# Germicidal tube fixture, 15 W

## Who needs it and why
Clinics, kitchens and small laboratories disinfect the air and surfaces of empty rooms with UV-C light. They want a plain fixture for one clear germicidal tube, for wall or ceiling, that sends the tube's side and rear radiation into the room.

## Use
- Runs 15 to 30 minutes at a time on a switched 220 V ±10% circuit. The switch is outside the room.
- Dry rooms, IP20. Wiped with alcohol.
- The tube is changed by hand, without tools, after about 9,000 hours.

## Must fit
- 15 W T8 tube with G13 caps to IEC 60061: 435 to 437.4 mm between cap faces, up to 451.6 mm over the pins and 28 mm across. Pins are 2.4 mm thick, 12.7 mm apart and 7 to 7.62 mm long.
- Two 4 mm screws in wall or ceiling.
- A flush outlet with three cores, each 2.5 mm over its insulation.

## Targets
- At most 600 x 140 x 70 mm, and 1.0 kg with the tube, so that one fitter can hold it overhead.
- Lamp power 14 to 16 W over the whole mains range.
- A cover over mains terminals bears a pull of 80 N; the fitted tube bears 50 N.
- Earth path from any touchable metal: 0.5 ohm at most.
- No wire insulation in the tube's light. Plastics that face the tube outlast one tube.

## Business
- 20,000 a year.
- Factory cost at most USD 11 without the tube.
- Maker: a luminaire maker that works sheet metal and plastics. It has no paint line, and final assembly is by hand.

**Design reasoning**

## What the brief comes down to

Heights count from the back of the sheet metal, lengths from the middle of the fixture.

- **Tube.** The longest measures 437.4 mm between cap faces. I set the holder faces 438.2 mm apart, which leaves 0.8 mm of play, and 3.2 mm with the shortest tube.
- **Pull on an end cover.** 80 N, straight off the wall.
- **Pull on the tube.** 50 N. A hand that pulls near one end puts almost all of it on that holder.
- **UV-C.** It embrittles insulation, so every lead runs behind metal or inside an end housing.
- **Mass.** The mirror is the largest piece, so its sheet thickness decides the total.

## Where the light and the ballast go

| Choice | Option | Result |
|---|---|---|
| Mirror | Flat back | Catches rear radiation only |
| | Wings at 45° | A sideways ray leaves straight ahead, but a 49 mm floor and 59 mm of rise make 49 + 2 x 59 = 167 mm, over the 140 allowed |
| | **Wings at 62°** | A sideways ray leaves 34° off straight ahead; 126 mm wide with lips |
| Ballast | Wound iron choke | Some 0.4 kg, which breaks the mass limit |
| | Electronic, under the tube | Only 10 mm is free between the cover strip and a 28 mm tube; a box there also shades the mirror |
| | **Electronic, upright in one end housing** | About 26 mm of depth behind the board, out of the light |
| Tube holder | Sliding, sprung end | Must back off 451.6 − 7.1 − 438.2 = 6.3 mm, with live leads moving |
| | **Rotor, quarter turn** | Leads stand still, and a solid rim closes the way out |

The mains terminals go in the other end housing. One housing shape then serves both ends from one mould, which the USD 11 aim needs.

## A mirror without a paint line

Polished stainless comes from film-covered coil, needs no finishing and stands wiping. It returns only some 25 to 30% of UV-C. Bright aluminium returns far more, but bare it scratches when wiped, and coated UV grades cost too much here. The brief sets no output, so the buyer still has to say whether this loss will do.

The reflector's sheet is about 207 mm wide when flat: 207 x 533 x 0.5 mm is 55 cm³, or 0.42 kg. At 0.8 mm this piece alone would add 0.25 kg and take the fixture from 0.9 to 1.15 kg. So all the large sheets are 0.5 mm, with hemmed lips to stiffen the trough's edges.

A channel 44 mm wide and 7.5 mm high is spot welded along the floor. It carries the leads and holds the housings. A cover strip closes it.

## Holding the housings without screws

Screws in each housing would mean more parts and more hand work. Instead, each housing has four pegs that drop into L-slots in the channel's walls and slide 4 mm outward. The cover, 437.8 mm long between faces 438.2 mm apart, bars the way back. Its two M5 screws therefore lock both housings.

If only two pegs carry the 80 N, each takes 40 N over about 7.3 mm²: 5.5 MPa of shear. The tongue of channel wall over each peg is 2.6 mm high and 0.5 mm thick. With the load 1.75 mm from its root, it sees 40 x 1.75 / 0.563 = 124 MPa, against about 260 at yield.

Below each slot only 1.6 mm of wall is left above the floor. A spot weld at each end of every slot therefore takes the pull into the reflector.

## Locking a tube that hangs from the ceiling

The pins enter a 3 mm slot in the housing's crown and reach the rotor. A quarter turn lays the rotor's slot across the entry. Each pin then drops into the hollow of a bronze spring, which is both contact and detent. I estimate 2.5 to 2.8 N on each pin.

The shortest tube, pushed fully to one end, still puts a 7 mm pin 3.8 mm into the far holder. The contact starts 2 mm in, so they overlap by 1.8 mm.

## Pieces, materials and processes

| Piece | Material | Process, and what it asks |
|---|---|---|
| Reflector | 430 stainless, polished, 0.5 mm | Punched and roll formed: one section. Six bends each would be 120,000 press-brake strokes a year |
| End plates, channel, cover | same | Progressive dies: corner reliefs, holes clear of bends |
| Screw plates, terminal bracket | 304 stainless, 1.5 mm | Compound and progressive dies; thick enough for clinched posts and tapped collars |
| Housings | White PC V0, UV-stabilised | Injection moulded, two slides; 0.6° draft |
| Holder faces and backs | same | Injection moulded, no undercuts |
| Rotors | PBT-GF30 V0 | Injection moulded, cored |
| Contacts | Phosphor bronze, 0.5 mm, tinned | Progressive die; inside radii of two thicknesses |
| Ballast | FR4 board | Parts inserted and soldered |

Bought: tube, three-way terminal strip, clinch standoffs, screws, grommet, cable tie, earth lug and lock washer.

## Bringing in the mains

The cores come through a grommet that grips both floors. They are tied down on the unbroken middle of an embossed pad. The tie's slots lie beside the cores, whose insulation stays 1.7 mm from the cut edges. Earth has its own M4 post on the terminal bracket; welds and the cover screws bond the other sheets to it.

Two keyholes, 330 mm apart, let the fitter set the screws first and hang the fixture on them.

## Order of assembly

1. Shut the rotor and two wired contacts between holder face and back. Slide each holder up into its housing, and the ballast into one of them.
2. Peel the film where welds and screws come. Weld the channel, with its screw plates, into the reflector.
3. Weld in the terminal bracket. It covers the welds at four L-slots, so it cannot go in sooner.
4. Weld on the end plates, after the bracket, whose outer foot needs that room for the electrodes.
5. Fit grommet, terminal strip, earth parts and a loose cable tie. Connect the leads.
6. Lower the housings, slide them outward, and screw down the cover.
7. Test earth and insulation, peel the rest of the film, fit the tube.

## Check against the brief

| Target | Verdict |
|---|---|
| 600 x 140 x 70 mm | Met: 537 x 126 x 63, with the grommet's rear lip |
| 1.0 kg | Met: 0.9 kg |
| Tube and pins | Met: faces 438.2 apart, and still 437.8 with both housings pushed in against the cover; rotor slot ends 7.9 behind the face, for 7.62 mm pins |
| Tool-free tube change | Met: a quarter turn by hand |
| Runs of 15 to 30 minutes | Not shown: 9,000 hours of them mean 18,000 to 36,000 starts. The tube's life under these, and the ballast's heat in its closed housing, are to be tested |
| Two 4 mm screws, three cores | Met: keyhole slots 4.5 mm wide; the cores bundle to 5.4 mm, in a 7 mm grommet bore |
| Lamp power 14 to 16 W | **Missed**: estimated 13.8 W at 198 V, 16.5 at 220 and 19.4 at 242. The ballast does not regulate. Before release it must get a control circuit that holds the lamp power within the target from 198 to 242 V; its cost and its room on the board have to be worked out |
| 80 N on a cover | To be tested: estimated 146 MPa at worst, in the reflector. The welds need peel tests |
| 50 N on the tube | To be tested |
| Earth, 0.5 ohm | To be tested: estimated 0.02 |
| IP20 | Met: the openings at the front are 3 mm slots, and the test finger is 12 mm thick |
| Insulation out of the light | Met: all leads lie under the steel cover or behind the holder faces |
| Plastics outlast a tube | To be tested, on the chosen PC and PBT grades |
| Wiped with alcohol | Met by the stainless sheets; the PC housings are to be tested for stress cracks |
| Radiation sent forward | Met in direction; the output is to be measured |
| USD 11 | Not costed; this must be done before release, with the circuits that the ballast still lacks. Served by one housing mould, peg fixing, and plain stainless |

Weak spots that I accept or leave open:

- Contact force may fall to about 1.6 N at the low end of the tolerances. Resistance and heating at that force have to be tested; if they are too high, the spring needs more preload.
- The choke must be tuned on samples, because the transistors shift the lamp current by about 10%.
- The ballast has no radio filter; it must get one before release, and its emissions must then be measured. It also has no cut-out for a dead tube; there only the fuse acts. A worn-out tube can overheat the ballast and its own ends, and start a fire, before the fuse blows, so before release the board must get a cut-out that shuts the ballast down when a tube fails to start or wears out, to be tested with dead tubes. The ballast board in the model still lacks the filter, this cut-out and the control circuit for the lamp power.
- The fitter must take off the cover and one housing to reach the terminals, and tuck the leads in behind the strip when refitting.

design.py (build123d, millimetres) builds the pieces and their assembly, and ends with product, the parts list, where each made piece names the folder of its shop programs. Its other words: bodies: what moves as one, the first standing still; joins: how the copies of a body hold; joints: a tree, each at 0 in the pose drawn; after: joints that move first; holds_by: the pair that keeps a setting, or hand, or load; flexible: thin and springy; cables: drawn only; order: each copy with the way it comes from, and how far; show: about six seconds of the product at work; stands: false if it is held, hung or bolted down; mounted: what a wall, door or bench holds; comes_out: pulls right out; tube: a soft hose that may be pinched shut; bends: pressed aside as the other moves; in_place: wound, tied or threaded where it sits; yearly: how many are made in a year; spec: the ratings, loads, sizes and flows of such a product; turn: leaves its place by turning.

FILE: design.py
"""Germicidal batten: a 15 W T8 tube between two rotary holders, in a mirror trough, with its ballast in one end housing."""

from math import cos, radians, sin, tan

from build123d import *


# Tube, with G13 caps to IEC 60061
TUBE_L, TUBE_D, GLASS = 437, 25.5, 0.8
CAP_L, CAP_WALL, DISC_D, DISC_T = 13, 0.5, 20, 1.5
PIN_D, PIN_L, PIN_PITCH = 2.4, 7, 12.7
STEM_D, STEM_END, FILAMENT_AT, FILAMENT_L, STEM_WIRE, STEM_PITCH = 10, 24, 34, 10, 0.8, 5
FACE_X, AXIS_Z = 438.2 / 2, 33.5  # the holders' faces take the longest G13 tube, 437.4; and the tube's axis

# Sheet. A section is listed from its middle outward: a flat, a bend's angle, a flat and so on.
T, R = 0.5, 0.5  # thickness and inside radius
LENGTH, WIDTH, DEPTH, FLOOR_W, WING_ANGLE = 532, 126, 60, 49, 62
HEM = 3.5  # the hems stand open by two thicknesses
LIP_L = 536  # the lips run on over the end plates
wing = radians(WING_ANGLE)
WING = (DEPTH - T - (2 * R + T) * (1 - cos(wing))) / sin(wing)
LIP = (WIDTH - FLOOR_W) / 2 - (2 * R + T) * sin(wing) - WING * cos(wing) - R - T
REFLECTOR = [FLOOR_W / 2, WING_ANGLE, WING, -WING_ANGLE, LIP, -180, HEM]
FLANGE, FLANGE_FROM, FLANGE_L = 12, 4, 56  # an end plate's lap behind each wing
END_H = DEPTH - R - T
END_FOOT = FLOOR_W / 2 + R * tan(wing / 2) - T / tan(wing)
END_TOP = END_FOOT + END_H / tan(wing)

BODY_W, BODY_H = 44, 8
FLOOR_Z = 2 * T
CHANNEL = [BODY_W / 2 - R - T, 90, BODY_H - 2 * T - R]
KEY_X, KEY_HEAD, KEY_SLOT, KEY_L = 165, 9, 4.5, 9  # keyholes for 4 mm screws
ENTRY_X, ENTRY_D, GROMMET_LIP = -187, 10, 2  # the grommet grips both floors, and its outer lip stands in the wall's outlet
CORE_D = 2.5  # the building's three cores
SADDLE_X, SADDLE_D, SADDLE_H = -206, 17, 1.2  # they are tied down on the unbroken middle of an embossed pad
TIE_W, TIE_T = 2.5, 1  # the tie's strap
TIE_Y, TIE_SLOT_L, TIE_SLOT_W = 6, 4, 1.6  # its two slots, whose cut edges lie well beside the cores
WINDOW_L, WINDOW_W = 7, 14  # in the reflector, under the pad

PLATE_T, PLATE_L, PLATE_W = 1.5, 30, 16  # screw plates
POST_D, COVER_POST, EARTH_POST = 7.1, 8, 6  # clinch standoffs M5 and M4
COVER_Z = FLOOR_Z + COVER_POST + T
COVER_L, COVER_W, COVER_R, COVER_LEG = 2 * FACE_X - 0.4, 45.6, 1.5, 5.5
COVER = [COVER_W / 2 - COVER_R - T, -90, COVER_LEG]
SCREW_X, SCREW_D, SCREW_HOLE = 129, 5, 5.8

BRACKET_X, BRACKET_W, BRACKET_H, BRACKET_T = -245.5, 38, 6.5, 1.5  # terminal bracket, bent at a radius of one thickness
BRACKET = [8, -90, BRACKET_H - 4 * BRACKET_T, 90, 7]
STRIP_AT, EARTH_AT, STRIP_SCREW, STRIP_COLLAR = -6, 11, 2.5, 1
STRIP_PITCH, STRIP_W, STRIP_H, STRIP_SEAT, STRIP_BORE_Z = 8, 16.5, 13, 6.4, 3.4
STRIP_TAPS = [(STRIP_AT + s * STRIP_PITCH / 2, 0) for s in (-1, 1)]
LUG_T, LUG_L, WASHER_T = 0.8, 12, 0.9

# End housing: x runs back from the holder's face, z up from the back of the fixture
HOUSING_L, CROWN_Z, BACK_Z, WALL, DRAFT = 46.7, 61.5, 43.5, 2, 0.6
lean = tan(radians(DRAFT))
ARCH_Z = CROWN_Z - BODY_W / 2
SCOOP_X, SCOOP_ANGLE, SCOOP_R, BLEND = 18.5, 42, 15, 2
SLOT_W, SLOT_L = 3, 8.5
GROOVES, GROOVE_Z, GROOVE_PITCH, GROOVE_X, GROOVE_STEP, GROOVE_W, GROOVE_DEEP = 5, 23.5, 3.6, 8.5, 1.2, 1.4, 0.5
SKIRT_L, SKIRT_T, SKIRT_Z = 43, 1.2, 2  # reaches down inside the channel's wall
RIB_T, RIB_OUT, RIB_PLAY = 1, 1.5, 0.45  # guides of holder and board
# Four pegs drop into L-slots in the channel's walls and slide outward under them; the cover bars the way back
PEGS, PEG_L, PEG_H, PEG_OUT, PEG_Z, SLIDE, PLAY = (12, 38), 3.5, 2.2, 1.7, 2.9, 4, 0.3
drop_from, drop_to = -SLIDE - PEG_L / 2 - PLAY, -SLIDE + PEG_L / 2 + PLAY
PEG_SLOT = [(drop_from, BODY_H), (drop_from, PEG_Z - PLAY), (PEG_L / 2, PEG_Z - PLAY),
            (PEG_L / 2, PEG_Z + PEG_H + PLAY), (drop_to, PEG_Z + PEG_H + PLAY), (drop_to, BODY_H)]

# Holder: x across, y up from the tube's axis, z back from the face
FACE_T, ROOM, BACK_T, RIB = 1.8, 7.6, 1.5, 1.4
BACK_AT = FACE_T + ROOM
HOLDER_R = BODY_W / 2 - WALL - (ARCH_Z - BODY_H) * lean - 0.2
HOLDER_Z, STAND_Z = ARCH_Z - PLAY, FLOOR_Z + PLAY  # the middle of its arch, and its foot
BORE_D, COLLAR_D, COLLAR_T, HUB_D, PIVOT_D, RUN = 15.7, 18, 0.8, 13, 4, 0.3
SLOT_DEEP = 7.9  # G13 pins are 7.62 long at most
BOSS_Y, BOSS_D, BOSS_SCREW = -14, 5, 2.2
WIRE_WAY_W, WIRE_WAY_Z = 32, 8.7

CONTACT_T, CONTACT_R, CONTACT_W = 0.5, 1, ROOM - 0.4
TAG, TAG_HOLE, ARM, FLANK, TIP = 6.5, 1.5, 18.5, 1.2, 2.5  # two flanks make the hollow that the pin drops into
ARM_ANGLE, FLANK_ANGLE, LEAD_IN = 6, 25, 15
PRELOAD = 4.5  # the free arm leans in so many degrees more, and presses with about 2.8 N
CONTACT = [TAG, ARM_ANGLE - 90, ARM, -ARM_ANGLE - FLANK_ANGLE, FLANK, 2 * FLANK_ANGLE, FLANK, -FLANK_ANGLE - LEAD_IN, TIP]
arm, flank, turn = radians(ARM_ANGLE), radians(FLANK_ANGLE), CONTACT_R + CONTACT_T / 2
at_root, at_crest = turn * tan(radians(90 - ARM_ANGLE) / 2), turn * tan((arm + flank) / 2)
to_hollow, to_root = at_crest + FLANK + turn * tan(flank), at_root + ARM + at_crest
ROOT_X = PIN_PITCH / 2 + (PIN_D + CONTACT_T) / 2 / cos(flank) - to_hollow * sin(flank) + to_root * sin(arm)
TAG_Y = -to_hollow * cos(flank) - to_root * cos(arm)
TAG_END = ROOT_X + at_root + TAG
TAG_HOLE_X = TAG_END - TAG / 2

BOARD_AT, BOARD_T, BOARD_TOP, BOARD_CORNER = 17, 1.6, 16, 3  # ballast, in the holder's axes
PAD_Y = -26
PADS = {"NEAR1": -15, "FAR1": -9, "N": -3, "L": 3, "FAR2": 9, "NEAR2": 15}

UP = (Align.CENTER, Align.CENTER, Align.MIN)
DOWN = (Align.CENTER, Align.CENTER, Align.MAX)


def folded(runs, t=T, r=R, start=(0, 0), heading=0):
    """The section of a folded sheet, along its middle line."""
    with BuildSketch() as section:
        with BuildLine():
            at, way = Vector(start), Vector(1, 0).rotate(Axis.Z, heading)
            for k, size in enumerate(runs):
                edge = JernArc(at, way, r + t / 2, size) if k % 2 else Line(at, at + way * size)
                at, way = edge @ 1, edge % 1
        trace(line_width=t)
    return section.sketch


def keyholes():
    with BuildSketch() as holes:
        with Locations((-KEY_X, 0), (KEY_X, 0)):
            SlotCenterToCenter(KEY_L, KEY_SLOT)
            with Locations((-KEY_L / 2, 0)):
                Circle(KEY_HEAD / 2)
    return holes.sketch


def make_reflector():
    with BuildPart() as reflector:
        with BuildSketch(Plane.YZ):
            add(folded(REFLECTOR, start=(0, T / 2)))
            mirror(about=Plane.YZ)
        extrude(amount=LIP_L / 2, both=True)
        with BuildSketch():
            with Locations((-LIP_L / 2, 0), (LIP_L / 2, 0)):
                Rectangle(LIP_L - LENGTH, WIDTH - 2 * (LIP + R + T))
            add(keyholes())
            with Locations((ENTRY_X, 0)):
                Circle(ENTRY_D / 2)
            with Locations((SADDLE_X, 0)):
                RectangleRounded(WINDOW_L, WINDOW_W, 0.4)  # the tie is threaded from behind
        extrude(amount=DEPTH, mode=Mode.SUBTRACT)
    return reflector.part


def make_end_plate():
    along = Vector(cos(wing), sin(wing))
    lap = Plane(Vector(END_FOOT, 0) + along * FLANGE_FROM, x_dir=(sin(wing), -cos(wing), 0), z_dir=-along)
    with BuildPart() as plate:
        with BuildSketch():
            Polygon((0, 0), (END_FOOT, 0), (END_TOP, END_H), (0, END_H), align=None)
        extrude(amount=T)
        with BuildSketch(lap):
            add(folded([1, 90, FLANGE], start=(-1, T / 2)))
        extrude(amount=-FLANGE_L)
        with BuildSketch(Plane.YZ):
            add(folded([1, -180, HEM], start=(END_H - 1, T / 2)))
        extrude(amount=END_TOP)
        mirror(about=Plane.YZ)
    return plate.part


def make_channel():
    with BuildPart() as channel:
        with BuildSketch(Plane.YZ):
            add(folded(CHANNEL, start=(0, 1.5 * T)))
        extrude(amount=LENGTH / 2)
        with BuildSketch(Plane.XZ):
            with Locations([(FACE_X + x, 0) for x in PEGS]):
                Polygon(*PEG_SLOT, align=None)
        extrude(amount=-BODY_W, mode=Mode.SUBTRACT)
        mirror(about=Plane.YZ)
        mirror(about=Plane.XZ)
        extrude(keyholes(), amount=FLOOR_Z, dir=(0, 0, 1), mode=Mode.SUBTRACT)
        for z, mode in ((FLOOR_Z, Mode.ADD), (T, Mode.SUBTRACT)):
            with Locations((SADDLE_X, 0, z)):
                Cone(SADDLE_D / 2 + SADDLE_H, SADDLE_D / 2, SADDLE_H, align=UP, mode=mode)
        with BuildSketch():
            with Locations((SADDLE_X, -TIE_Y), (SADDLE_X, TIE_Y)):
                SlotOverall(TIE_SLOT_L, TIE_SLOT_W)
        extrude(amount=BODY_H, mode=Mode.SUBTRACT)
        with Locations((ENTRY_X, 0)):
            Hole(ENTRY_D / 2)
    return channel.part


def make_cover():
    with BuildPart() as cover:
        with BuildSketch(Plane.YZ):
            add(folded(COVER, r=COVER_R, start=(0, -T / 2)))
            mirror(about=Plane.YZ)
        extrude(amount=COVER_L / 2, both=True)
        with Locations((-SCREW_X, 0), (SCREW_X, 0)):
            Hole(SCREW_HOLE / 2)
    return cover.part


def make_screw_plate():
    with BuildPart() as plate:
        with BuildSketch():
            RectangleRounded(PLATE_L, PLATE_W, 2)
            Circle(POST_D / 2, mode=Mode.SUBTRACT)
        extrude(amount=PLATE_T)
    return plate.part


def make_terminal_bracket():
    with BuildPart() as bracket:
        with BuildSketch(Plane.YZ):
            add(folded(BRACKET, BRACKET_T, BRACKET_T, start=(0, -BRACKET_T / 2)))
            mirror(about=Plane.YZ)
        extrude(amount=BRACKET_W / 2, both=True)
        with Locations(STRIP_TAPS):
            Cylinder((STRIP_SCREW + BRACKET_T) / 2, BRACKET_T + STRIP_COLLAR, align=DOWN)
            Hole(STRIP_SCREW / 2)
        with Locations((EARTH_AT, 0)):
            Hole(POST_D / 2)
    return bracket.part


def housing_body(inset=0):
    """The arched body with its scooped back; with an inset, the room inside."""
    half, front, back, low = BODY_W / 2 - inset, -inset, HOUSING_L - inset, 0 if inset else BODY_H
    slope, shelf, top = radians(SCOOP_ANGLE), BACK_Z - inset, CROWN_Z + 1
    foot = SCOOP_X + (CROWN_Z - BACK_Z) / tan(slope) - inset * tan(slope / 2)
    with BuildPart() as body:
        with BuildSketch(Plane.YZ):
            with BuildLine():
                side = Line((half + (BODY_H - low) * lean, low), (half - (ARCH_Z - BODY_H) * lean, ARCH_Z))
                left = mirror(side, about=Plane.YZ)
                TangentArc(side @ 1, left.edge() @ 1, tangent=side % 1)
                Line(side @ 0, left.edge() @ 0)
            make_face()
        extrude(amount=HOUSING_L, both=True)
        with BuildSketch(Plane.XZ) as profile:
            Polygon((front - BODY_H * lean, 0), (back + BODY_H * lean, 0), (back - (shelf - BODY_H) * lean, shelf), (foot, shelf),
                    (foot - (top - shelf) / tan(slope), top), (front + (top - BODY_H) * lean, top), align=None)
            fillet(profile.vertices().sort_by_distance((foot, shelf, 0))[0], SCOOP_R + inset)
        extrude(amount=BODY_W, both=True, mode=Mode.INTERSECT)
        crest = body.edges().filter_by(GeomType.ELLIPSE).filter_by(lambda e: e.center().X > SCOOP_X / 2)
        corners = body.faces().sort_by(Axis.X)[-1].edges().filter_by(lambda e: e.center().Z > low + 1)
        fillet([*crest, *corners], BLEND - inset / 2)
    return body.part


def make_housing():
    inner = BODY_W / 2 - WALL
    guides = [x for at, t in ((BACK_AT, BACK_T), (BOARD_AT, BOARD_T)) for x in (at - RIB_PLAY - RIB_T / 2, at + t + RIB_PLAY + RIB_T / 2)]
    with BuildPart() as ribs:
        with BuildSketch(Plane.XY.offset(BODY_H)):
            with Locations([(x, s * inner) for x in guides for s in (-1, 1)]):
                Rectangle(RIB_T, 2 * RIB_OUT)
        extrude(amount=ARCH_Z + 11 - BODY_H, taper=-0.5)
    with BuildPart() as skirts:
        with BuildSketch(Plane.XY.offset(BODY_H)):
            with Locations((SKIRT_L / 2, inner)):
                Rectangle(SKIRT_L, 2 * SKIRT_T)
        extrude(amount=SKIRT_Z - BODY_H, taper=DRAFT)
        with BuildSketch(Plane.XZ.offset(-inner)):
            with Locations([(x, PEG_Z + PEG_H / 2) for x in PEGS]):
                RectangleRounded(PEG_L, PEG_H, 0.5)
        extrude(amount=-SKIRT_T - PEG_OUT, taper=DRAFT)
        mirror(about=Plane.XZ)
    with BuildPart() as grooves:
        for k in range(GROOVES):
            z = GROOVE_Z + k * GROOVE_PITCH
            y = BODY_W / 2 - (z - BODY_H) * lean
            with BuildSketch(Plane.YZ.offset(GROOVE_X + k * GROOVE_STEP)):
                with Locations((y - GROOVE_DEEP + GROOVE_W / 2, z)):
                    Circle(GROOVE_W / 2)
            extrude(amount=HOUSING_L)
        mirror(about=Plane.XZ)
    outside = housing_body()
    with BuildPart() as housing:
        add(outside)
        add(skirts.part)
        add(housing_body(WALL), mode=Mode.SUBTRACT)
        add(ribs.part & outside)
        add(grooves.part, mode=Mode.SUBTRACT)
        with BuildSketch(Plane.XY.offset(CROWN_Z)):
            SlotOverall(2 * SLOT_L, SLOT_W)
        extrude(amount=-2 * WALL, mode=Mode.SUBTRACT)
    return housing.part


def arch(bottom):
    """The outline that fits inside a housing, down to a height above the back of the fixture."""
    with BuildSketch() as outline:
        with Locations((0, HOLDER_Z - AXIS_Z)):
            Circle(HOLDER_R)
            Rectangle(2 * HOLDER_R, HOLDER_Z - bottom, align=(Align.CENTER, Align.MAX))
    return outline.sketch


def make_holder_face():
    gap, top = CONTACT_T / 2, HOLDER_Z - AXIS_Z + HOLDER_R - 0.3
    with BuildPart() as face:
        with BuildSketch():
            add(arch(STAND_Z))
            with Locations((0, WIRE_WAY_Z - AXIS_Z)):
                Rectangle(WIRE_WAY_W, WIRE_WAY_Z, align=(Align.CENTER, Align.MAX), mode=Mode.SUBTRACT)
            Circle(BORE_D / 2, mode=Mode.SUBTRACT)
            Rectangle(SLOT_W, CROWN_Z, align=(Align.CENTER, Align.MIN), mode=Mode.SUBTRACT)  # for G13 pins
        extrude(amount=FACE_T)
        with BuildSketch(Plane.XY.offset(FACE_T)):
            with Locations((SLOT_W / 2, top)):  # a wall of the pins' way in
                Rectangle(RIB, top - COLLAR_D / 2 - RUN, align=(Align.MIN, Align.MAX))
            with Locations((TAG_END - TAG, TAG_Y + gap)):  # the contact's tag bears up on this post
                Rectangle(RIB, 5, align=Align.MIN)
            with Locations((TAG_END, TAG_Y - gap)):  # and down and outward on this one
                Polygon((-RIB, 0), (-RIB, -RIB), (0, -RIB), (0, -4), (RIB, -4), (RIB, 2), (0, 2), (0, 0), align=None)
            with Locations((ROOT_X - gap - PLAY, TAG_Y)):  # keeps its heel in place
                Rectangle(RIB, 3, align=(Align.MAX, Align.CENTER))
            mirror(about=Plane.YZ)
            with Locations((0, BOSS_Y)):
                Circle(BOSS_D / 2)
        extrude(amount=ROOM, taper=DRAFT)
        with Locations((0, 0, FACE_T)):
            Cylinder((COLLAR_D + RUN) / 2, COLLAR_T + 0.1, align=DOWN, mode=Mode.SUBTRACT)
        with Locations((0, BOSS_Y, BACK_AT)):
            Hole(0.8 * BOSS_SCREW / 2, ROOM)
    return face.part


def make_holder_back():
    with BuildPart() as back:
        with BuildSketch():
            add(arch(COVER_Z))
            Circle((PIVOT_D + RUN) / 2, mode=Mode.SUBTRACT)
            with Locations((0, BOSS_Y)):
                Circle((BOSS_SCREW + RUN) / 2, mode=Mode.SUBTRACT)
        extrude(amount=BACK_T)
    return back.part


def rotor_slot():
    """The slot for a G13 cap's two pins."""
    with BuildPart() as slot:
        with BuildSketch(Plane.XY.offset(SLOT_DEEP)):
            Rectangle(COLLAR_D + 2, SLOT_W)
        extrude(amount=-SLOT_DEEP, taper=-DRAFT)
    return slot.part


def make_rotor():
    """The pins turn it by its slot. With the tube out, the contacts rub on its hub and hold it where it was left."""
    hub = ROOM - RUN
    with BuildPart() as rotor:
        with Locations((0, 0, FACE_T)):
            Cylinder((BORE_D - RUN) / 2, FACE_T - 0.1, align=DOWN)
            Cylinder(COLLAR_D / 2, COLLAR_T, align=DOWN)
            Cylinder(PIVOT_D / 2, ROOM + BACK_T, align=UP)
        with BuildSketch(Plane.XY.offset(FACE_T)):
            Circle(HUB_D / 2)
        extrude(amount=hub, taper=DRAFT)
        with BuildSketch(Plane.XY.offset(FACE_T + hub)):
            Circle(HUB_D / 2 - 1.3)
            Rectangle(HUB_D, SLOT_W + 2.4, mode=Mode.SUBTRACT)
        extrude(amount=-hub, taper=DRAFT, mode=Mode.SUBTRACT)
        add(rotor_slot(), mode=Mode.SUBTRACT)
    return rotor.part


def make_contact():
    with BuildPart() as contact:
        with BuildSketch():
            add(folded(CONTACT, CONTACT_T, CONTACT_R, start=(TAG_END, TAG_Y), heading=180))
        extrude(amount=CONTACT_W / 2, both=True)
        with Locations(Location((TAG_HOLE_X, TAG_Y, 0), (90, 0, 0))):
            Cylinder(TAG_HOLE / 2, 2, mode=Mode.SUBTRACT)
    return contact.part


def make_ballast():
    with BuildPart() as board:
        with BuildSketch() as outline:
            add(arch(STAND_Z))
            split(bisect_by=Plane.XZ.offset(-BOARD_TOP))
            chamfer(outline.vertices().group_by(Axis.Y)[0], BOARD_CORNER)
        extrude(amount=BOARD_T)
    return board.part


# Bought parts
# The tube's pieces lie along z; those at its ends start from the cap's face.
def make_tube_glass():
    r, neck, end = TUBE_D / 2, TUBE_D / 2 - CAP_WALL, TUBE_L / 2
    with BuildPart() as glass:
        with BuildSketch(Plane.XZ):
            Polygon((r, 0), (r, end - CAP_L), (neck, end - CAP_L), (neck, end - 4), (STEM_D / 2 - 1, end - 7),
                    (STEM_D / 2 - 1, end - STEM_END + 5), (1, end - STEM_END + 4), (1, end - STEM_END), (STEM_D / 2, end - STEM_END),
                    (STEM_D / 2, end - 8), (neck - GLASS, end - 5.5), (neck - GLASS, end - CAP_L - 1), (r - GLASS, end - CAP_L - 2),
                    (r - GLASS, 0), align=None)
        revolve(axis=Axis.Z)
        with Locations([(0, s * STEM_PITCH / 2, end - STEM_END) for s in (-1, 1)]):
            Cylinder(STEM_WIRE / 2, CAP_L, align=UP, mode=Mode.SUBTRACT)
        mirror(about=Plane.XY)
    return glass.part


def make_tube_cap():
    with BuildPart() as cap:
        Cylinder(TUBE_D / 2, CAP_L, align=DOWN)
        fillet(cap.edges().sort_by(Axis.Z)[-1], 0.8)
        with Locations((0, 0, -DISC_T)):
            Cylinder(TUBE_D / 2 - CAP_WALL, CAP_L, align=DOWN, mode=Mode.SUBTRACT)
        Hole(DISC_D / 2)
    return cap.part


def make_cap_disc():
    with BuildPart() as disc:
        Cylinder(DISC_D / 2, DISC_T, align=DOWN)
        with GridLocations(PIN_PITCH, 1, 2, 1):
            Hole(PIN_D / 2)
    return disc.part


def make_tube_pin():
    with BuildPart() as pin:
        with Locations((0, 0, PIN_L)):
            Cylinder(PIN_D / 2, PIN_L + DISC_T, align=DOWN)
        fillet(pin.edges().sort_by(Axis.Z)[-1], 0.6)
    return pin.part


def make_electrode():
    with BuildPart() as electrode:
        with BuildLine(Plane.XZ) as path:
            FilletPolyline((PIN_PITCH / 2, -DISC_T), (PIN_PITCH / 2, -DISC_T - 1.2), (STEM_PITCH / 2, -6), (STEM_PITCH / 2, -STEM_END - 2),
                           (FILAMENT_L / 2 - 1, -FILAMENT_AT), radius=1)
        with BuildSketch(Plane(path.line @ 0)):
            Circle(STEM_WIRE / 2)
        sweep()
        mirror(about=Plane.YZ)
        with Locations((0, 0, -FILAMENT_AT)):
            Cylinder(0.7, FILAMENT_L, rotation=(0, 90, 0))
    return electrode.part


def pan_screw(d, length, head, high):
    with BuildPart() as screw:
        Cylinder(head / 2, high, align=UP)
        fillet(screw.edges().sort_by(Axis.Z)[-1], 0.55 * high)
        Cylinder(d / 2, length, align=DOWN)
        for angle in (0, 90):
            with BuildSketch(Plane.XY.offset(high)):
                Rectangle(0.55 * head, 0.14 * head, rotation=angle)
            extrude(amount=-0.6 * high, taper=8, mode=Mode.SUBTRACT)
    return screw.part


def standoff(d, length):
    """Its hexagon head, pressed flush into the sheet, is left off"""
    with BuildPart() as post:
        Cylinder(POST_D / 2, length, align=UP)
        Hole(d / 2)
    return post.part


def make_grommet():
    with BuildPart() as grommet:
        with Locations((0, 0, GROMMET_LIP / 2), (0, 0, -FLOOR_Z - GROMMET_LIP / 2)):
            Cylinder(7, GROMMET_LIP)
        fillet(grommet.edges(), 0.8)
        Cylinder(ENTRY_D / 2, FLOOR_Z, align=DOWN)
        Hole(3.5)
        fillet(grommet.edges(Select.LAST).filter_by(GeomType.CIRCLE), 0.4)
    return grommet.part

def make_cable_tie():
    """Drawn closed through the pad and over three cores; its slanting legs keep them together, away from the slots."""
    with BuildSketch() as loop:
        Rectangle(2 * TIE_Y - TIE_T, CORE_D + T)
        chamfer(loop.vertices().group_by(Axis.Y)[-1], CORE_D)
    with BuildPart() as tie:
        with BuildSketch(Plane.YZ):
            offset(loop.sketch, TIE_T)
            add(loop.sketch, mode=Mode.SUBTRACT)
        extrude(amount=TIE_W / 2, both=True)
        with Locations((0, 0, (CORE_D + T) / 2)):
            Box(4.7, 5, 3.6, align=UP)
    return tie.part


def make_terminal_strip():
    with BuildPart() as strip:
        Box(3 * STRIP_PITCH - 3, 5.1, 2.5, align=UP)
        with GridLocations(STRIP_PITCH, 1, 3, 1):
            Box(STRIP_PITCH - 1, STRIP_W, STRIP_SEAT, align=UP)
            with GridLocations(1, 8.4, 1, 2):
                Cylinder(3.05, STRIP_H, align=UP)
            with Locations(Location((0, 0, STRIP_BORE_Z), (90, 0, 0))):
                Cylinder(2.2, STRIP_W, mode=Mode.SUBTRACT)
            with Locations((0, -4.2, STRIP_BORE_Z), (0, 4.2, STRIP_BORE_Z)):
                Cylinder(2.25, STRIP_H, align=UP, mode=Mode.SUBTRACT)
        with GridLocations(STRIP_PITCH, 1, 2, 1):
            Hole(1.35)
    return strip.part


def make_terminal():
    with BuildPart() as terminal:
        Cylinder(2.2, STRIP_W - 4, rotation=(90, 0, 0))
        with GridLocations(1, 8.4, 1, 2):
            Cylinder(1.25, 7, align=UP)
        with Locations((0, -4.2, 6.3), (0, 4.2, 6.3)):
            Cylinder(2, 1.8, align=UP)
        Cylinder(1.4, STRIP_W, rotation=(90, 0, 0), mode=Mode.SUBTRACT)
        with Locations((0, 0, 8.1)):
            Box(0.8, STRIP_W, 1.8, mode=Mode.SUBTRACT)
    return terminal.part


def make_earth_lug():
    with BuildPart() as lug:
        with BuildSketch():
            Circle(4)
            Rectangle(2.8, LUG_L - 4, align=(Align.CENTER, Align.MIN))
            Circle(2.15, mode=Mode.SUBTRACT)
        extrude(amount=LUG_T)
        with BuildSketch(Plane.XZ.offset(-LUG_L)):
            with Locations((0, 1.6)):
                Circle(1.6)
                Circle(0.8, mode=Mode.SUBTRACT)
        extrude(amount=5)
    return lug.part


def make_lock_washer():
    with BuildPart() as washer:
        Cylinder(3.8, WASHER_T, align=UP)
        Hole(2.05)
    return washer.part


BASE = Pos(0, 0, GROMMET_LIP)  # the fixture's back, from which all heights count
ENDS = [BASE, BASE * Rot(0, 0, 180)]
HOLDERS = [end * Plane((FACE_X, 0, AXIS_Z), x_dir=(0, 1, 0), z_dir=(1, 0, 0)).location for end in ENDS]
CAPS = [holder * Pos(0, 0, TUBE_L / 2 - FACE_X) for holder in HOLDERS]
CONTACTS = [holder * Pos(0, 0, FACE_T + ROOM / 2) * Rot(0, a, 0) for holder in HOLDERS for a in (0, 180)]
PLATES = [end * Pos(SCREW_X, 0, FLOOR_Z) for end in ENDS]
SEAT = BASE * Pos(BRACKET_X, 0, FLOOR_Z + BRACKET_H) * Rot(0, 0, 90)
STRIP, EARTH = SEAT * Pos(STRIP_AT, 0), SEAT * Pos(EARTH_AT, 0, EARTH_POST - BRACKET_T)
TIED_Z = FLOOR_Z + SADDLE_H + CORE_D / 2
POLES = [STRIP * Pos(k * STRIP_PITCH, 0, STRIP_BORE_Z) for k in (-1, 0, 1)]  # live, neutral, earth

if __name__ == "__main__":
    end_plate, screw_plate, housing, face, back = make_end_plate(), make_screw_plate(), make_housing(), make_holder_face(), make_holder_back()
    rotor, contact, terminal, cover_post = make_rotor(), make_contact(), make_terminal(), standoff(SCREW_D, COVER_POST)
    cap, disc, pin, electrode = make_tube_cap(), make_cap_disc(), make_tube_pin(), make_electrode()
    cover_screw, holder_screw, strip_screw = pan_screw(SCREW_D, 6, 9.5, 3.7), pan_screw(BOSS_SCREW, 6.5, 4.2, 1.8), pan_screw(STRIP_SCREW, 10, 5, 2.1)
    plate_place = Plane((-LENGTH / 2 - R - T, 0, 0), x_dir=(0, 1, 0), z_dir=(1, 0, 0)).location
    assembly = Compound(children=[
        BASE * make_reflector(),  # Reflector-1
        *[end * plate_place * end_plate for end in ENDS],  # End plate
        BASE * make_channel(),  # Channel-1
        *[place * screw_plate for place in PLATES],  # Screw plate
        *[place * cover_post for place in PLATES],  # Cover post
        SEAT * make_terminal_bracket(),  # Terminal bracket-1
        EARTH * Pos(0, 0, -EARTH_POST) * standoff(4, EARTH_POST),  # Earth post-1
        BASE * Pos(0, 0, COVER_Z) * make_cover(),  # Cover-1
        *[end * Pos(SCREW_X, 0, COVER_Z) * cover_screw for end in ENDS],  # Cover screw
        *[end * Pos(FACE_X, 0, 0) * housing for end in ENDS],  # Housing
        *[holder * face for holder in HOLDERS],  # Holder face
        *[holder * rotor for holder in HOLDERS],  # Rotor
        *[place * contact for place in CONTACTS],  # Contact
        *[holder * Pos(0, 0, BACK_AT) * back for holder in HOLDERS],  # Holder back
        *[holder * Pos(0, BOSS_Y, BACK_AT + BACK_T) * holder_screw for holder in HOLDERS],  # Holder screw
        HOLDERS[0] * Pos(0, 0, BOARD_AT) * make_ballast(),  # Ballast-1
        BASE * Pos(ENTRY_X, 0, FLOOR_Z) * make_grommet(),  # Grommet-1
        BASE * Pos(SADDLE_X, 0, TIED_Z - T / 2) * make_cable_tie(),  # Cable tie-1
        STRIP * make_terminal_strip(),  # Terminal strip-1
        *[pole * terminal for pole in POLES],  # Terminal
        *[SEAT * Pos(*at, STRIP_SEAT) * strip_screw for at in STRIP_TAPS],  # Strip screw
        EARTH * make_earth_lug(),  # Earth lug-1
        EARTH * Pos(0, 0, LUG_T) * make_lock_washer(),  # Lock washer-1
        EARTH * Pos(0, 0, LUG_T + WASHER_T) * pan_screw(4, 6, 8, 3.1),  # Earth screw-1
        BASE * Pos(0, 0, AXIS_Z) * Rot(0, 90, 0) * make_tube_glass(),  # Lamp tube-1
        *[place * cap for place in CAPS],  # Lamp cap
        *[place * disc for place in CAPS],  # Cap disc
        *[place * Pos(s * PIN_PITCH / 2, 0) * pin for place in CAPS for s in (1, -1)],  # Lamp pin
        *[place * electrode for place in CAPS],  # Electrode
    ])


def copies(name, count):
    return [f"{name}-{k + 1}" for k in range(count)]


def holder_steps(n):
    """Rotor and contacts, with their leads soldered on, are shut into the face, and the holder slides up into its housing."""
    back = [1 if n == 1 else -1, 0, 0]
    return [{"group": f"holder {n}", "steps": [
                {"put": [f"Holder face-{n}"]},
                {"put": [f"Rotor-{n}"], "from": back, "travel": 15},
                {"put": [f"Contact-{2 * n - 1}", f"Contact-{2 * n}"], "from": back, "travel": 15},
                {"put": [f"Holder back-{n}"], "from": back, "travel": 10},
                {"put": [f"Holder screw-{n}"], "from": back, "travel": 10}]},
            {"put": [f"Housing-{n}"]},
            {"put": [f"@holder {n}"], "from": [0, 0, -1], "travel": 65}]


def above(*put, travel=70):
    return {"put": list(put), "from": [0, 0, 1], "travel": travel}


def clinched(post, sheet):
    return {"group": post, "steps": [{"put": [sheet]}, {"put": [post], "from": [0, 0, -1], "travel": 15}]}


def lead(colour, *points, d=1.8):
    """An insulated wire through places (x, y, z, heading)."""
    return {"d": d, "finish": f"{colour} plastic", "through": [["frame", [x, y, GROMMET_LIP + z], list(way)] for x, y, z, way in points]}


LEFT, FRONT, RISE = (-1, 0, 0), (0, -1, 0), (0, 0, 1)
PAD_X, PAD_Z, TAG_X, TAG_Z = FACE_X + BOARD_AT, AXIS_Z + PAD_Y, FACE_X + FACE_T + ROOM / 2, AXIS_Z + TAG_Y
LANE_Z, POLE_Z, BEHIND_X = 3, FLOOR_Z + BRACKET_H + STRIP_BORE_Z, BRACKET_X - STRIP_W / 2 - 5
LUG_Z = FLOOR_Z + BRACKET_H - BRACKET_T + EARTH_POST + 1.6
LIVE_Y, NEUTRAL_Y, EARTH_Y = (pole.position.Y for pole in POLES)


def along_channel(pad, lane):
    return (PAD_X, PADS[pad], PAD_Z, LEFT), (FACE_X - 30, lane, LANE_Z, LEFT), (10 - FACE_X, lane, LANE_Z, LEFT)


def round_strip(lane, z):
    return (-TAG_X, lane, LANE_Z + 1, LEFT), (BRACKET_X + 6, EARTH_AT + 6, z, LEFT), (BEHIND_X + 5, EARTH_AT + 6, z, LEFT), (BEHIND_X - 2, EARTH_Y, z, FRONT)


def into_pole(y, side):
    return [(BRACKET_X + side * depth, y, POLE_Z, (-side, 0, 0)) for depth in (STRIP_W / 2 + 1, 3)]


LEADS = [
    *(lead("white", (PAD_X, PADS[pad], PAD_Z, LEFT), (TAG_X + 3.5, s * TAG_HOLE_X, PAD_Z, LEFT), (TAG_X, s * TAG_HOLE_X, TAG_Z, RISE))
      for pad, s in (("NEAR1", -1), ("NEAR2", 1))),
    *(lead("red", *along_channel(pad, s * TAG_HOLE_X), (-TAG_X, s * TAG_HOLE_X, TAG_Z, RISE)) for pad, s in (("FAR1", -1), ("FAR2", 1))),
    *(lead(colour, *along_channel(pad, lane), *round_strip(lane, z), *into_pole(y, -1))
      for colour, pad, lane, z, y in (("brown", "L", 11.6, POLE_Z - 2, LIVE_Y), ("blue", "N", 9.7, POLE_Z, NEUTRAL_Y))),
    lead("green", (BRACKET_X - LUG_L + 2, EARTH_AT, LUG_Z, LEFT), (BEHIND_X - 1, EARTH_Y + 4, POLE_Z + 2, FRONT), *into_pole(EARTH_Y, -1)),
    *(lead(colour, (ENTRY_X, k * 2.2, 0, RISE), (ENTRY_X - 6, k * CORE_D, 6, LEFT), (SADDLE_X, k * CORE_D, TIED_Z, LEFT),
           (-TAG_X - 3, 0.7 * y, 7, LEFT), *into_pole(y, 1), d=CORE_D)  # the building's cores, from a switched circuit
      for colour, k, y in (("brown", -1, LIVE_Y), ("blue", 0, NEUTRAL_Y), ("green", 1, EARTH_Y))),
]
ON_AXIS = [0, 0, GROMMET_LIP + AXIS_Z]
LAMP = "germicidal UV-C lamp tube T8 15 W, G13"
STRIP_NAME = "3-way screw terminal strip for luminaires, 8 mm pitch, 250 V 6 A"
TUBE = ["Lamp tube-1", *copies("Lamp cap", 2), *copies("Cap disc", 2), *copies("Lamp pin", 4), *copies("Electrode", 2)]
POSTS = [*zip(copies("Cover post", 2), copies("Screw plate", 2)), ("Earth post-1", "Terminal bracket-1")]
MIRROR = {"material": "stainless steel 430", "finish": "polished stainless steel"}
STEEL = {"material": "stainless steel 304", "finish": "stainless steel"}
WHITE = {"material": "PC V0", "finish": "white plastic"}  # a UV-stabilised grade

product = {
    "name": "Germicidal UV-C tube fixture with mirror reflector",
    "yearly": 20000,
    "pieces": {
        "Reflector": {"folder": "reflector", **MIRROR},
        "End plate": {"folder": "end_plate", **MIRROR},
        "Channel": {"folder": "channel", **MIRROR},
        "Cover": {"folder": "cover", **MIRROR},
        "Screw plate": {"folder": "screw_plate", **STEEL},
        "Terminal bracket": {"folder": "terminal_bracket", **STEEL},
        "Housing": {"folder": "housing", **WHITE},
        "Holder face": {"folder": "holder_face", **WHITE},
        "Holder back": {"folder": "holder_back", **WHITE},
        "Rotor": {"folder": "rotor", "material": "PBT-GF30 V0", "finish": "white plastic"},
        "Contact": {"folder": "contact", "material": "phosphor bronze", "finish": "tin", "flexible": True},
        "Ballast": {"folder": "ballast", "material": "FR4", "finish": "green"},
        "Cover screw": {"bought": "ISO7045 M5x6"},
        "Cover post": {"bought": "STANDOFF M5x8"},  # the hardened stainless kind, for stainless sheet
        "Earth post": {"bought": "STANDOFF M4x6"},  # the hardened stainless kind, for stainless sheet
        "Holder screw": {"bought": "TAPPING 2.2x6.5"},
        "Strip screw": {"bought": "ISO7045 M2.5x10"},
        "Earth screw": {"bought": "ISO7045 M4x6"},
        "Lock washer": {"bought": "spring lock washer M4, DIN 127 B, 4.1 x 7.6 x 0.9", "material": "spring steel", "finish": "zinc steel", "grams": 0.2},
        "Earth lug": {"bought": "bare crimp ring terminal M4, 0.5-1 mm2, DIN 46234", "material": "copper, tinned", "finish": "tin", "grams": 0.6},
        "Grommet": {"bought": "rubber grommet for a 10 mm hole, 10 x 7, 1 mm panel", "material": "rubber", "finish": "black rubber", "grams": 0.65},
        "Cable tie": {"bought": "cable tie 2.5 x 100, nylon, 80 N", "material": "pa66", "finish": "white plastic", "grams": 0.3, "flexible": True},
        "Terminal strip": {"bought": STRIP_NAME, "material": "pa6", "finish": "white plastic", "grams": 2.6},
        "Terminal": {"bought": STRIP_NAME, "material": "brass", "finish": "brass", "grams": 1.3},
        "Lamp tube": {"bought": LAMP, "material": "glass", "finish": "clear", "grams": 68},
        "Lamp cap": {"bought": LAMP, "material": "aluminium", "finish": "aluminium", "grams": 2},
        "Cap disc": {"bought": LAMP, "material": "bakelite", "finish": "brown plastic", "grams": 0.7},
        "Lamp pin": {"bought": LAMP, "material": "brass", "finish": "brass", "grams": 0.2},
        "Electrode": {"bought": LAMP, "material": "tungsten", "finish": "steel", "grams": 0.2},  # a coil on nickel leads
    },
    "bodies": {"frame": [], "rotors": copies("Rotor", 2), "tube": TUBE},
    "joins": [
        # Two rows of spot welds, 4 from the walls: one weld at each end of every L-slot, where a pull on a housing comes in, and every 60 between
        ["Channel-1", "Reflector-1", "weld"],
        *([piece, "Reflector-1", "weld"] for piece in copies("End plate", 2)),  # spot welds
        ["Terminal bracket-1", "Channel-1", "weld"],  # two spot welds in each foot, 6 to either side of the middle, through both floors
        *([piece, "Channel-1", "weld"] for piece in copies("Screw plate", 2)),  # spot welds
        *([post, sheet, "press"] for post, sheet in POSTS),  # self-clinched: the sheet flows into a groove under the head
        ["Cable tie-1", "Channel-1", "tie"],
        *([f"Lamp cap-{n}", "Lamp tube-1", "glue"] for n in (1, 2)),  # this join and the crimps below come made in the bought tube
        *([f"Electrode-{n}", "Lamp tube-1", "crimp"] for n in (1, 2)),  # sealed in a pinch of the hot glass
        *([f"Cap disc-{n}", f"Lamp cap-{n}", "crimp"] for n in (1, 2)),
        *([f"Lamp pin-{k}", f"Cap disc-{(k + 1) // 2}", "crimp"] for k in (1, 2, 3, 4)),
    ],
    "joints": [
        {"name": "unlock", "type": "hinge", "on": "frame", "moves": "rotors", "at": ON_AXIS, "axis": [1, 0, 0],
         "holds_by": ["Contact-1", "Lamp pin-1"]},  # no stop: the four pins drop into their contacts every half turn
        {"name": "lift", "type": "slide", "on": "rotors", "moves": "tube", "at": ON_AXIS, "axis": [0, 1, 0], "range": [0, 60],
         "after": {"unlock": 90}, "comes_out": True, "holds_by": "hand"},
    ],
    "bends": [[f"Contact-{k}", f"Lamp pin-{k}"] for k in (1, 2, 3, 4)],
    "cables": LEADS,
    "order": [
        {"put": ["Reflector-1"]},
        *(clinched(post, sheet) for post, sheet in POSTS),
        {"group": "channel", "steps": [{"put": ["Channel-1"]}, *(above(f"@{post}", travel=15) for post in copies("Cover post", 2))]},
        above("@channel"),
        above("@Earth post-1"),  # the terminal bracket covers the channel's welds at four L-slots, so it goes in after they are made
        {"put": ["End plate-1"], "from": [-1, 0, 0], "travel": 20},  # after the bracket, whose outer foot needs this room for the electrode
        {"put": ["End plate-2"], "from": [1, 0, 0], "travel": 20},
        above("Grommet-1"),
        above("Terminal strip-1", *copies("Terminal", 3)),
        above(*copies("Strip screw", 2), "Earth lug-1"),
        above("Lock washer-1"),
        above("Earth screw-1"),
        {"put": ["Cable tie-1"], "in_place": "tied"},  # threaded here, and drawn tight by whoever installs the fixture
        {"group": "ballast end", "steps": [*holder_steps(1), {"put": ["Ballast-1"], "from": [0, 0, -1], "travel": 55}]},
        {"group": "terminal end", "steps": holder_steps(2)},
        {"put": ["@ballast end"], "path": [[-SLIDE, 0, 0], [0, 0, 70]]},
        {"put": ["@terminal end"], "path": [[SLIDE, 0, 0], [0, 0, 70]]},
        above("Cover-1"),
        above(*copies("Cover screw", 2)),
        {**above(*TUBE), "turn": {"at": ON_AXIS, "axis": [1, 0, 0], "angle": 90}},  # the rotors wait at 90 and turn with it
    ],
    "show": [
        {"move": {"unlock": 90}, "seconds": 0.8},
        {"move": {"lift": 60}, "seconds": 1},
        {"move": {"lift": 0}, "seconds": 1},
        {"move": {"unlock": 0}, "seconds": 0.8},
        {"light": True, "seconds": 2.4},
    ],
    "stands": False,
    "mounted": ["Reflector-1"],
    "spec": {"volts": 220, "watts": 17, "ip": 20, "size": [537, WIDTH, GROMMET_LIP + CROWN_Z], "grams": 900,
             "loads": [{"on": "Housing-2", "newtons": 80, "way": [0, 0, 1]},  # the pull that a cover over live parts must bear
                       {"on": "Lamp tube-1", "newtons": 50, "way": [0, 0, 1]}]},  # a hand pulls the locked tube
}
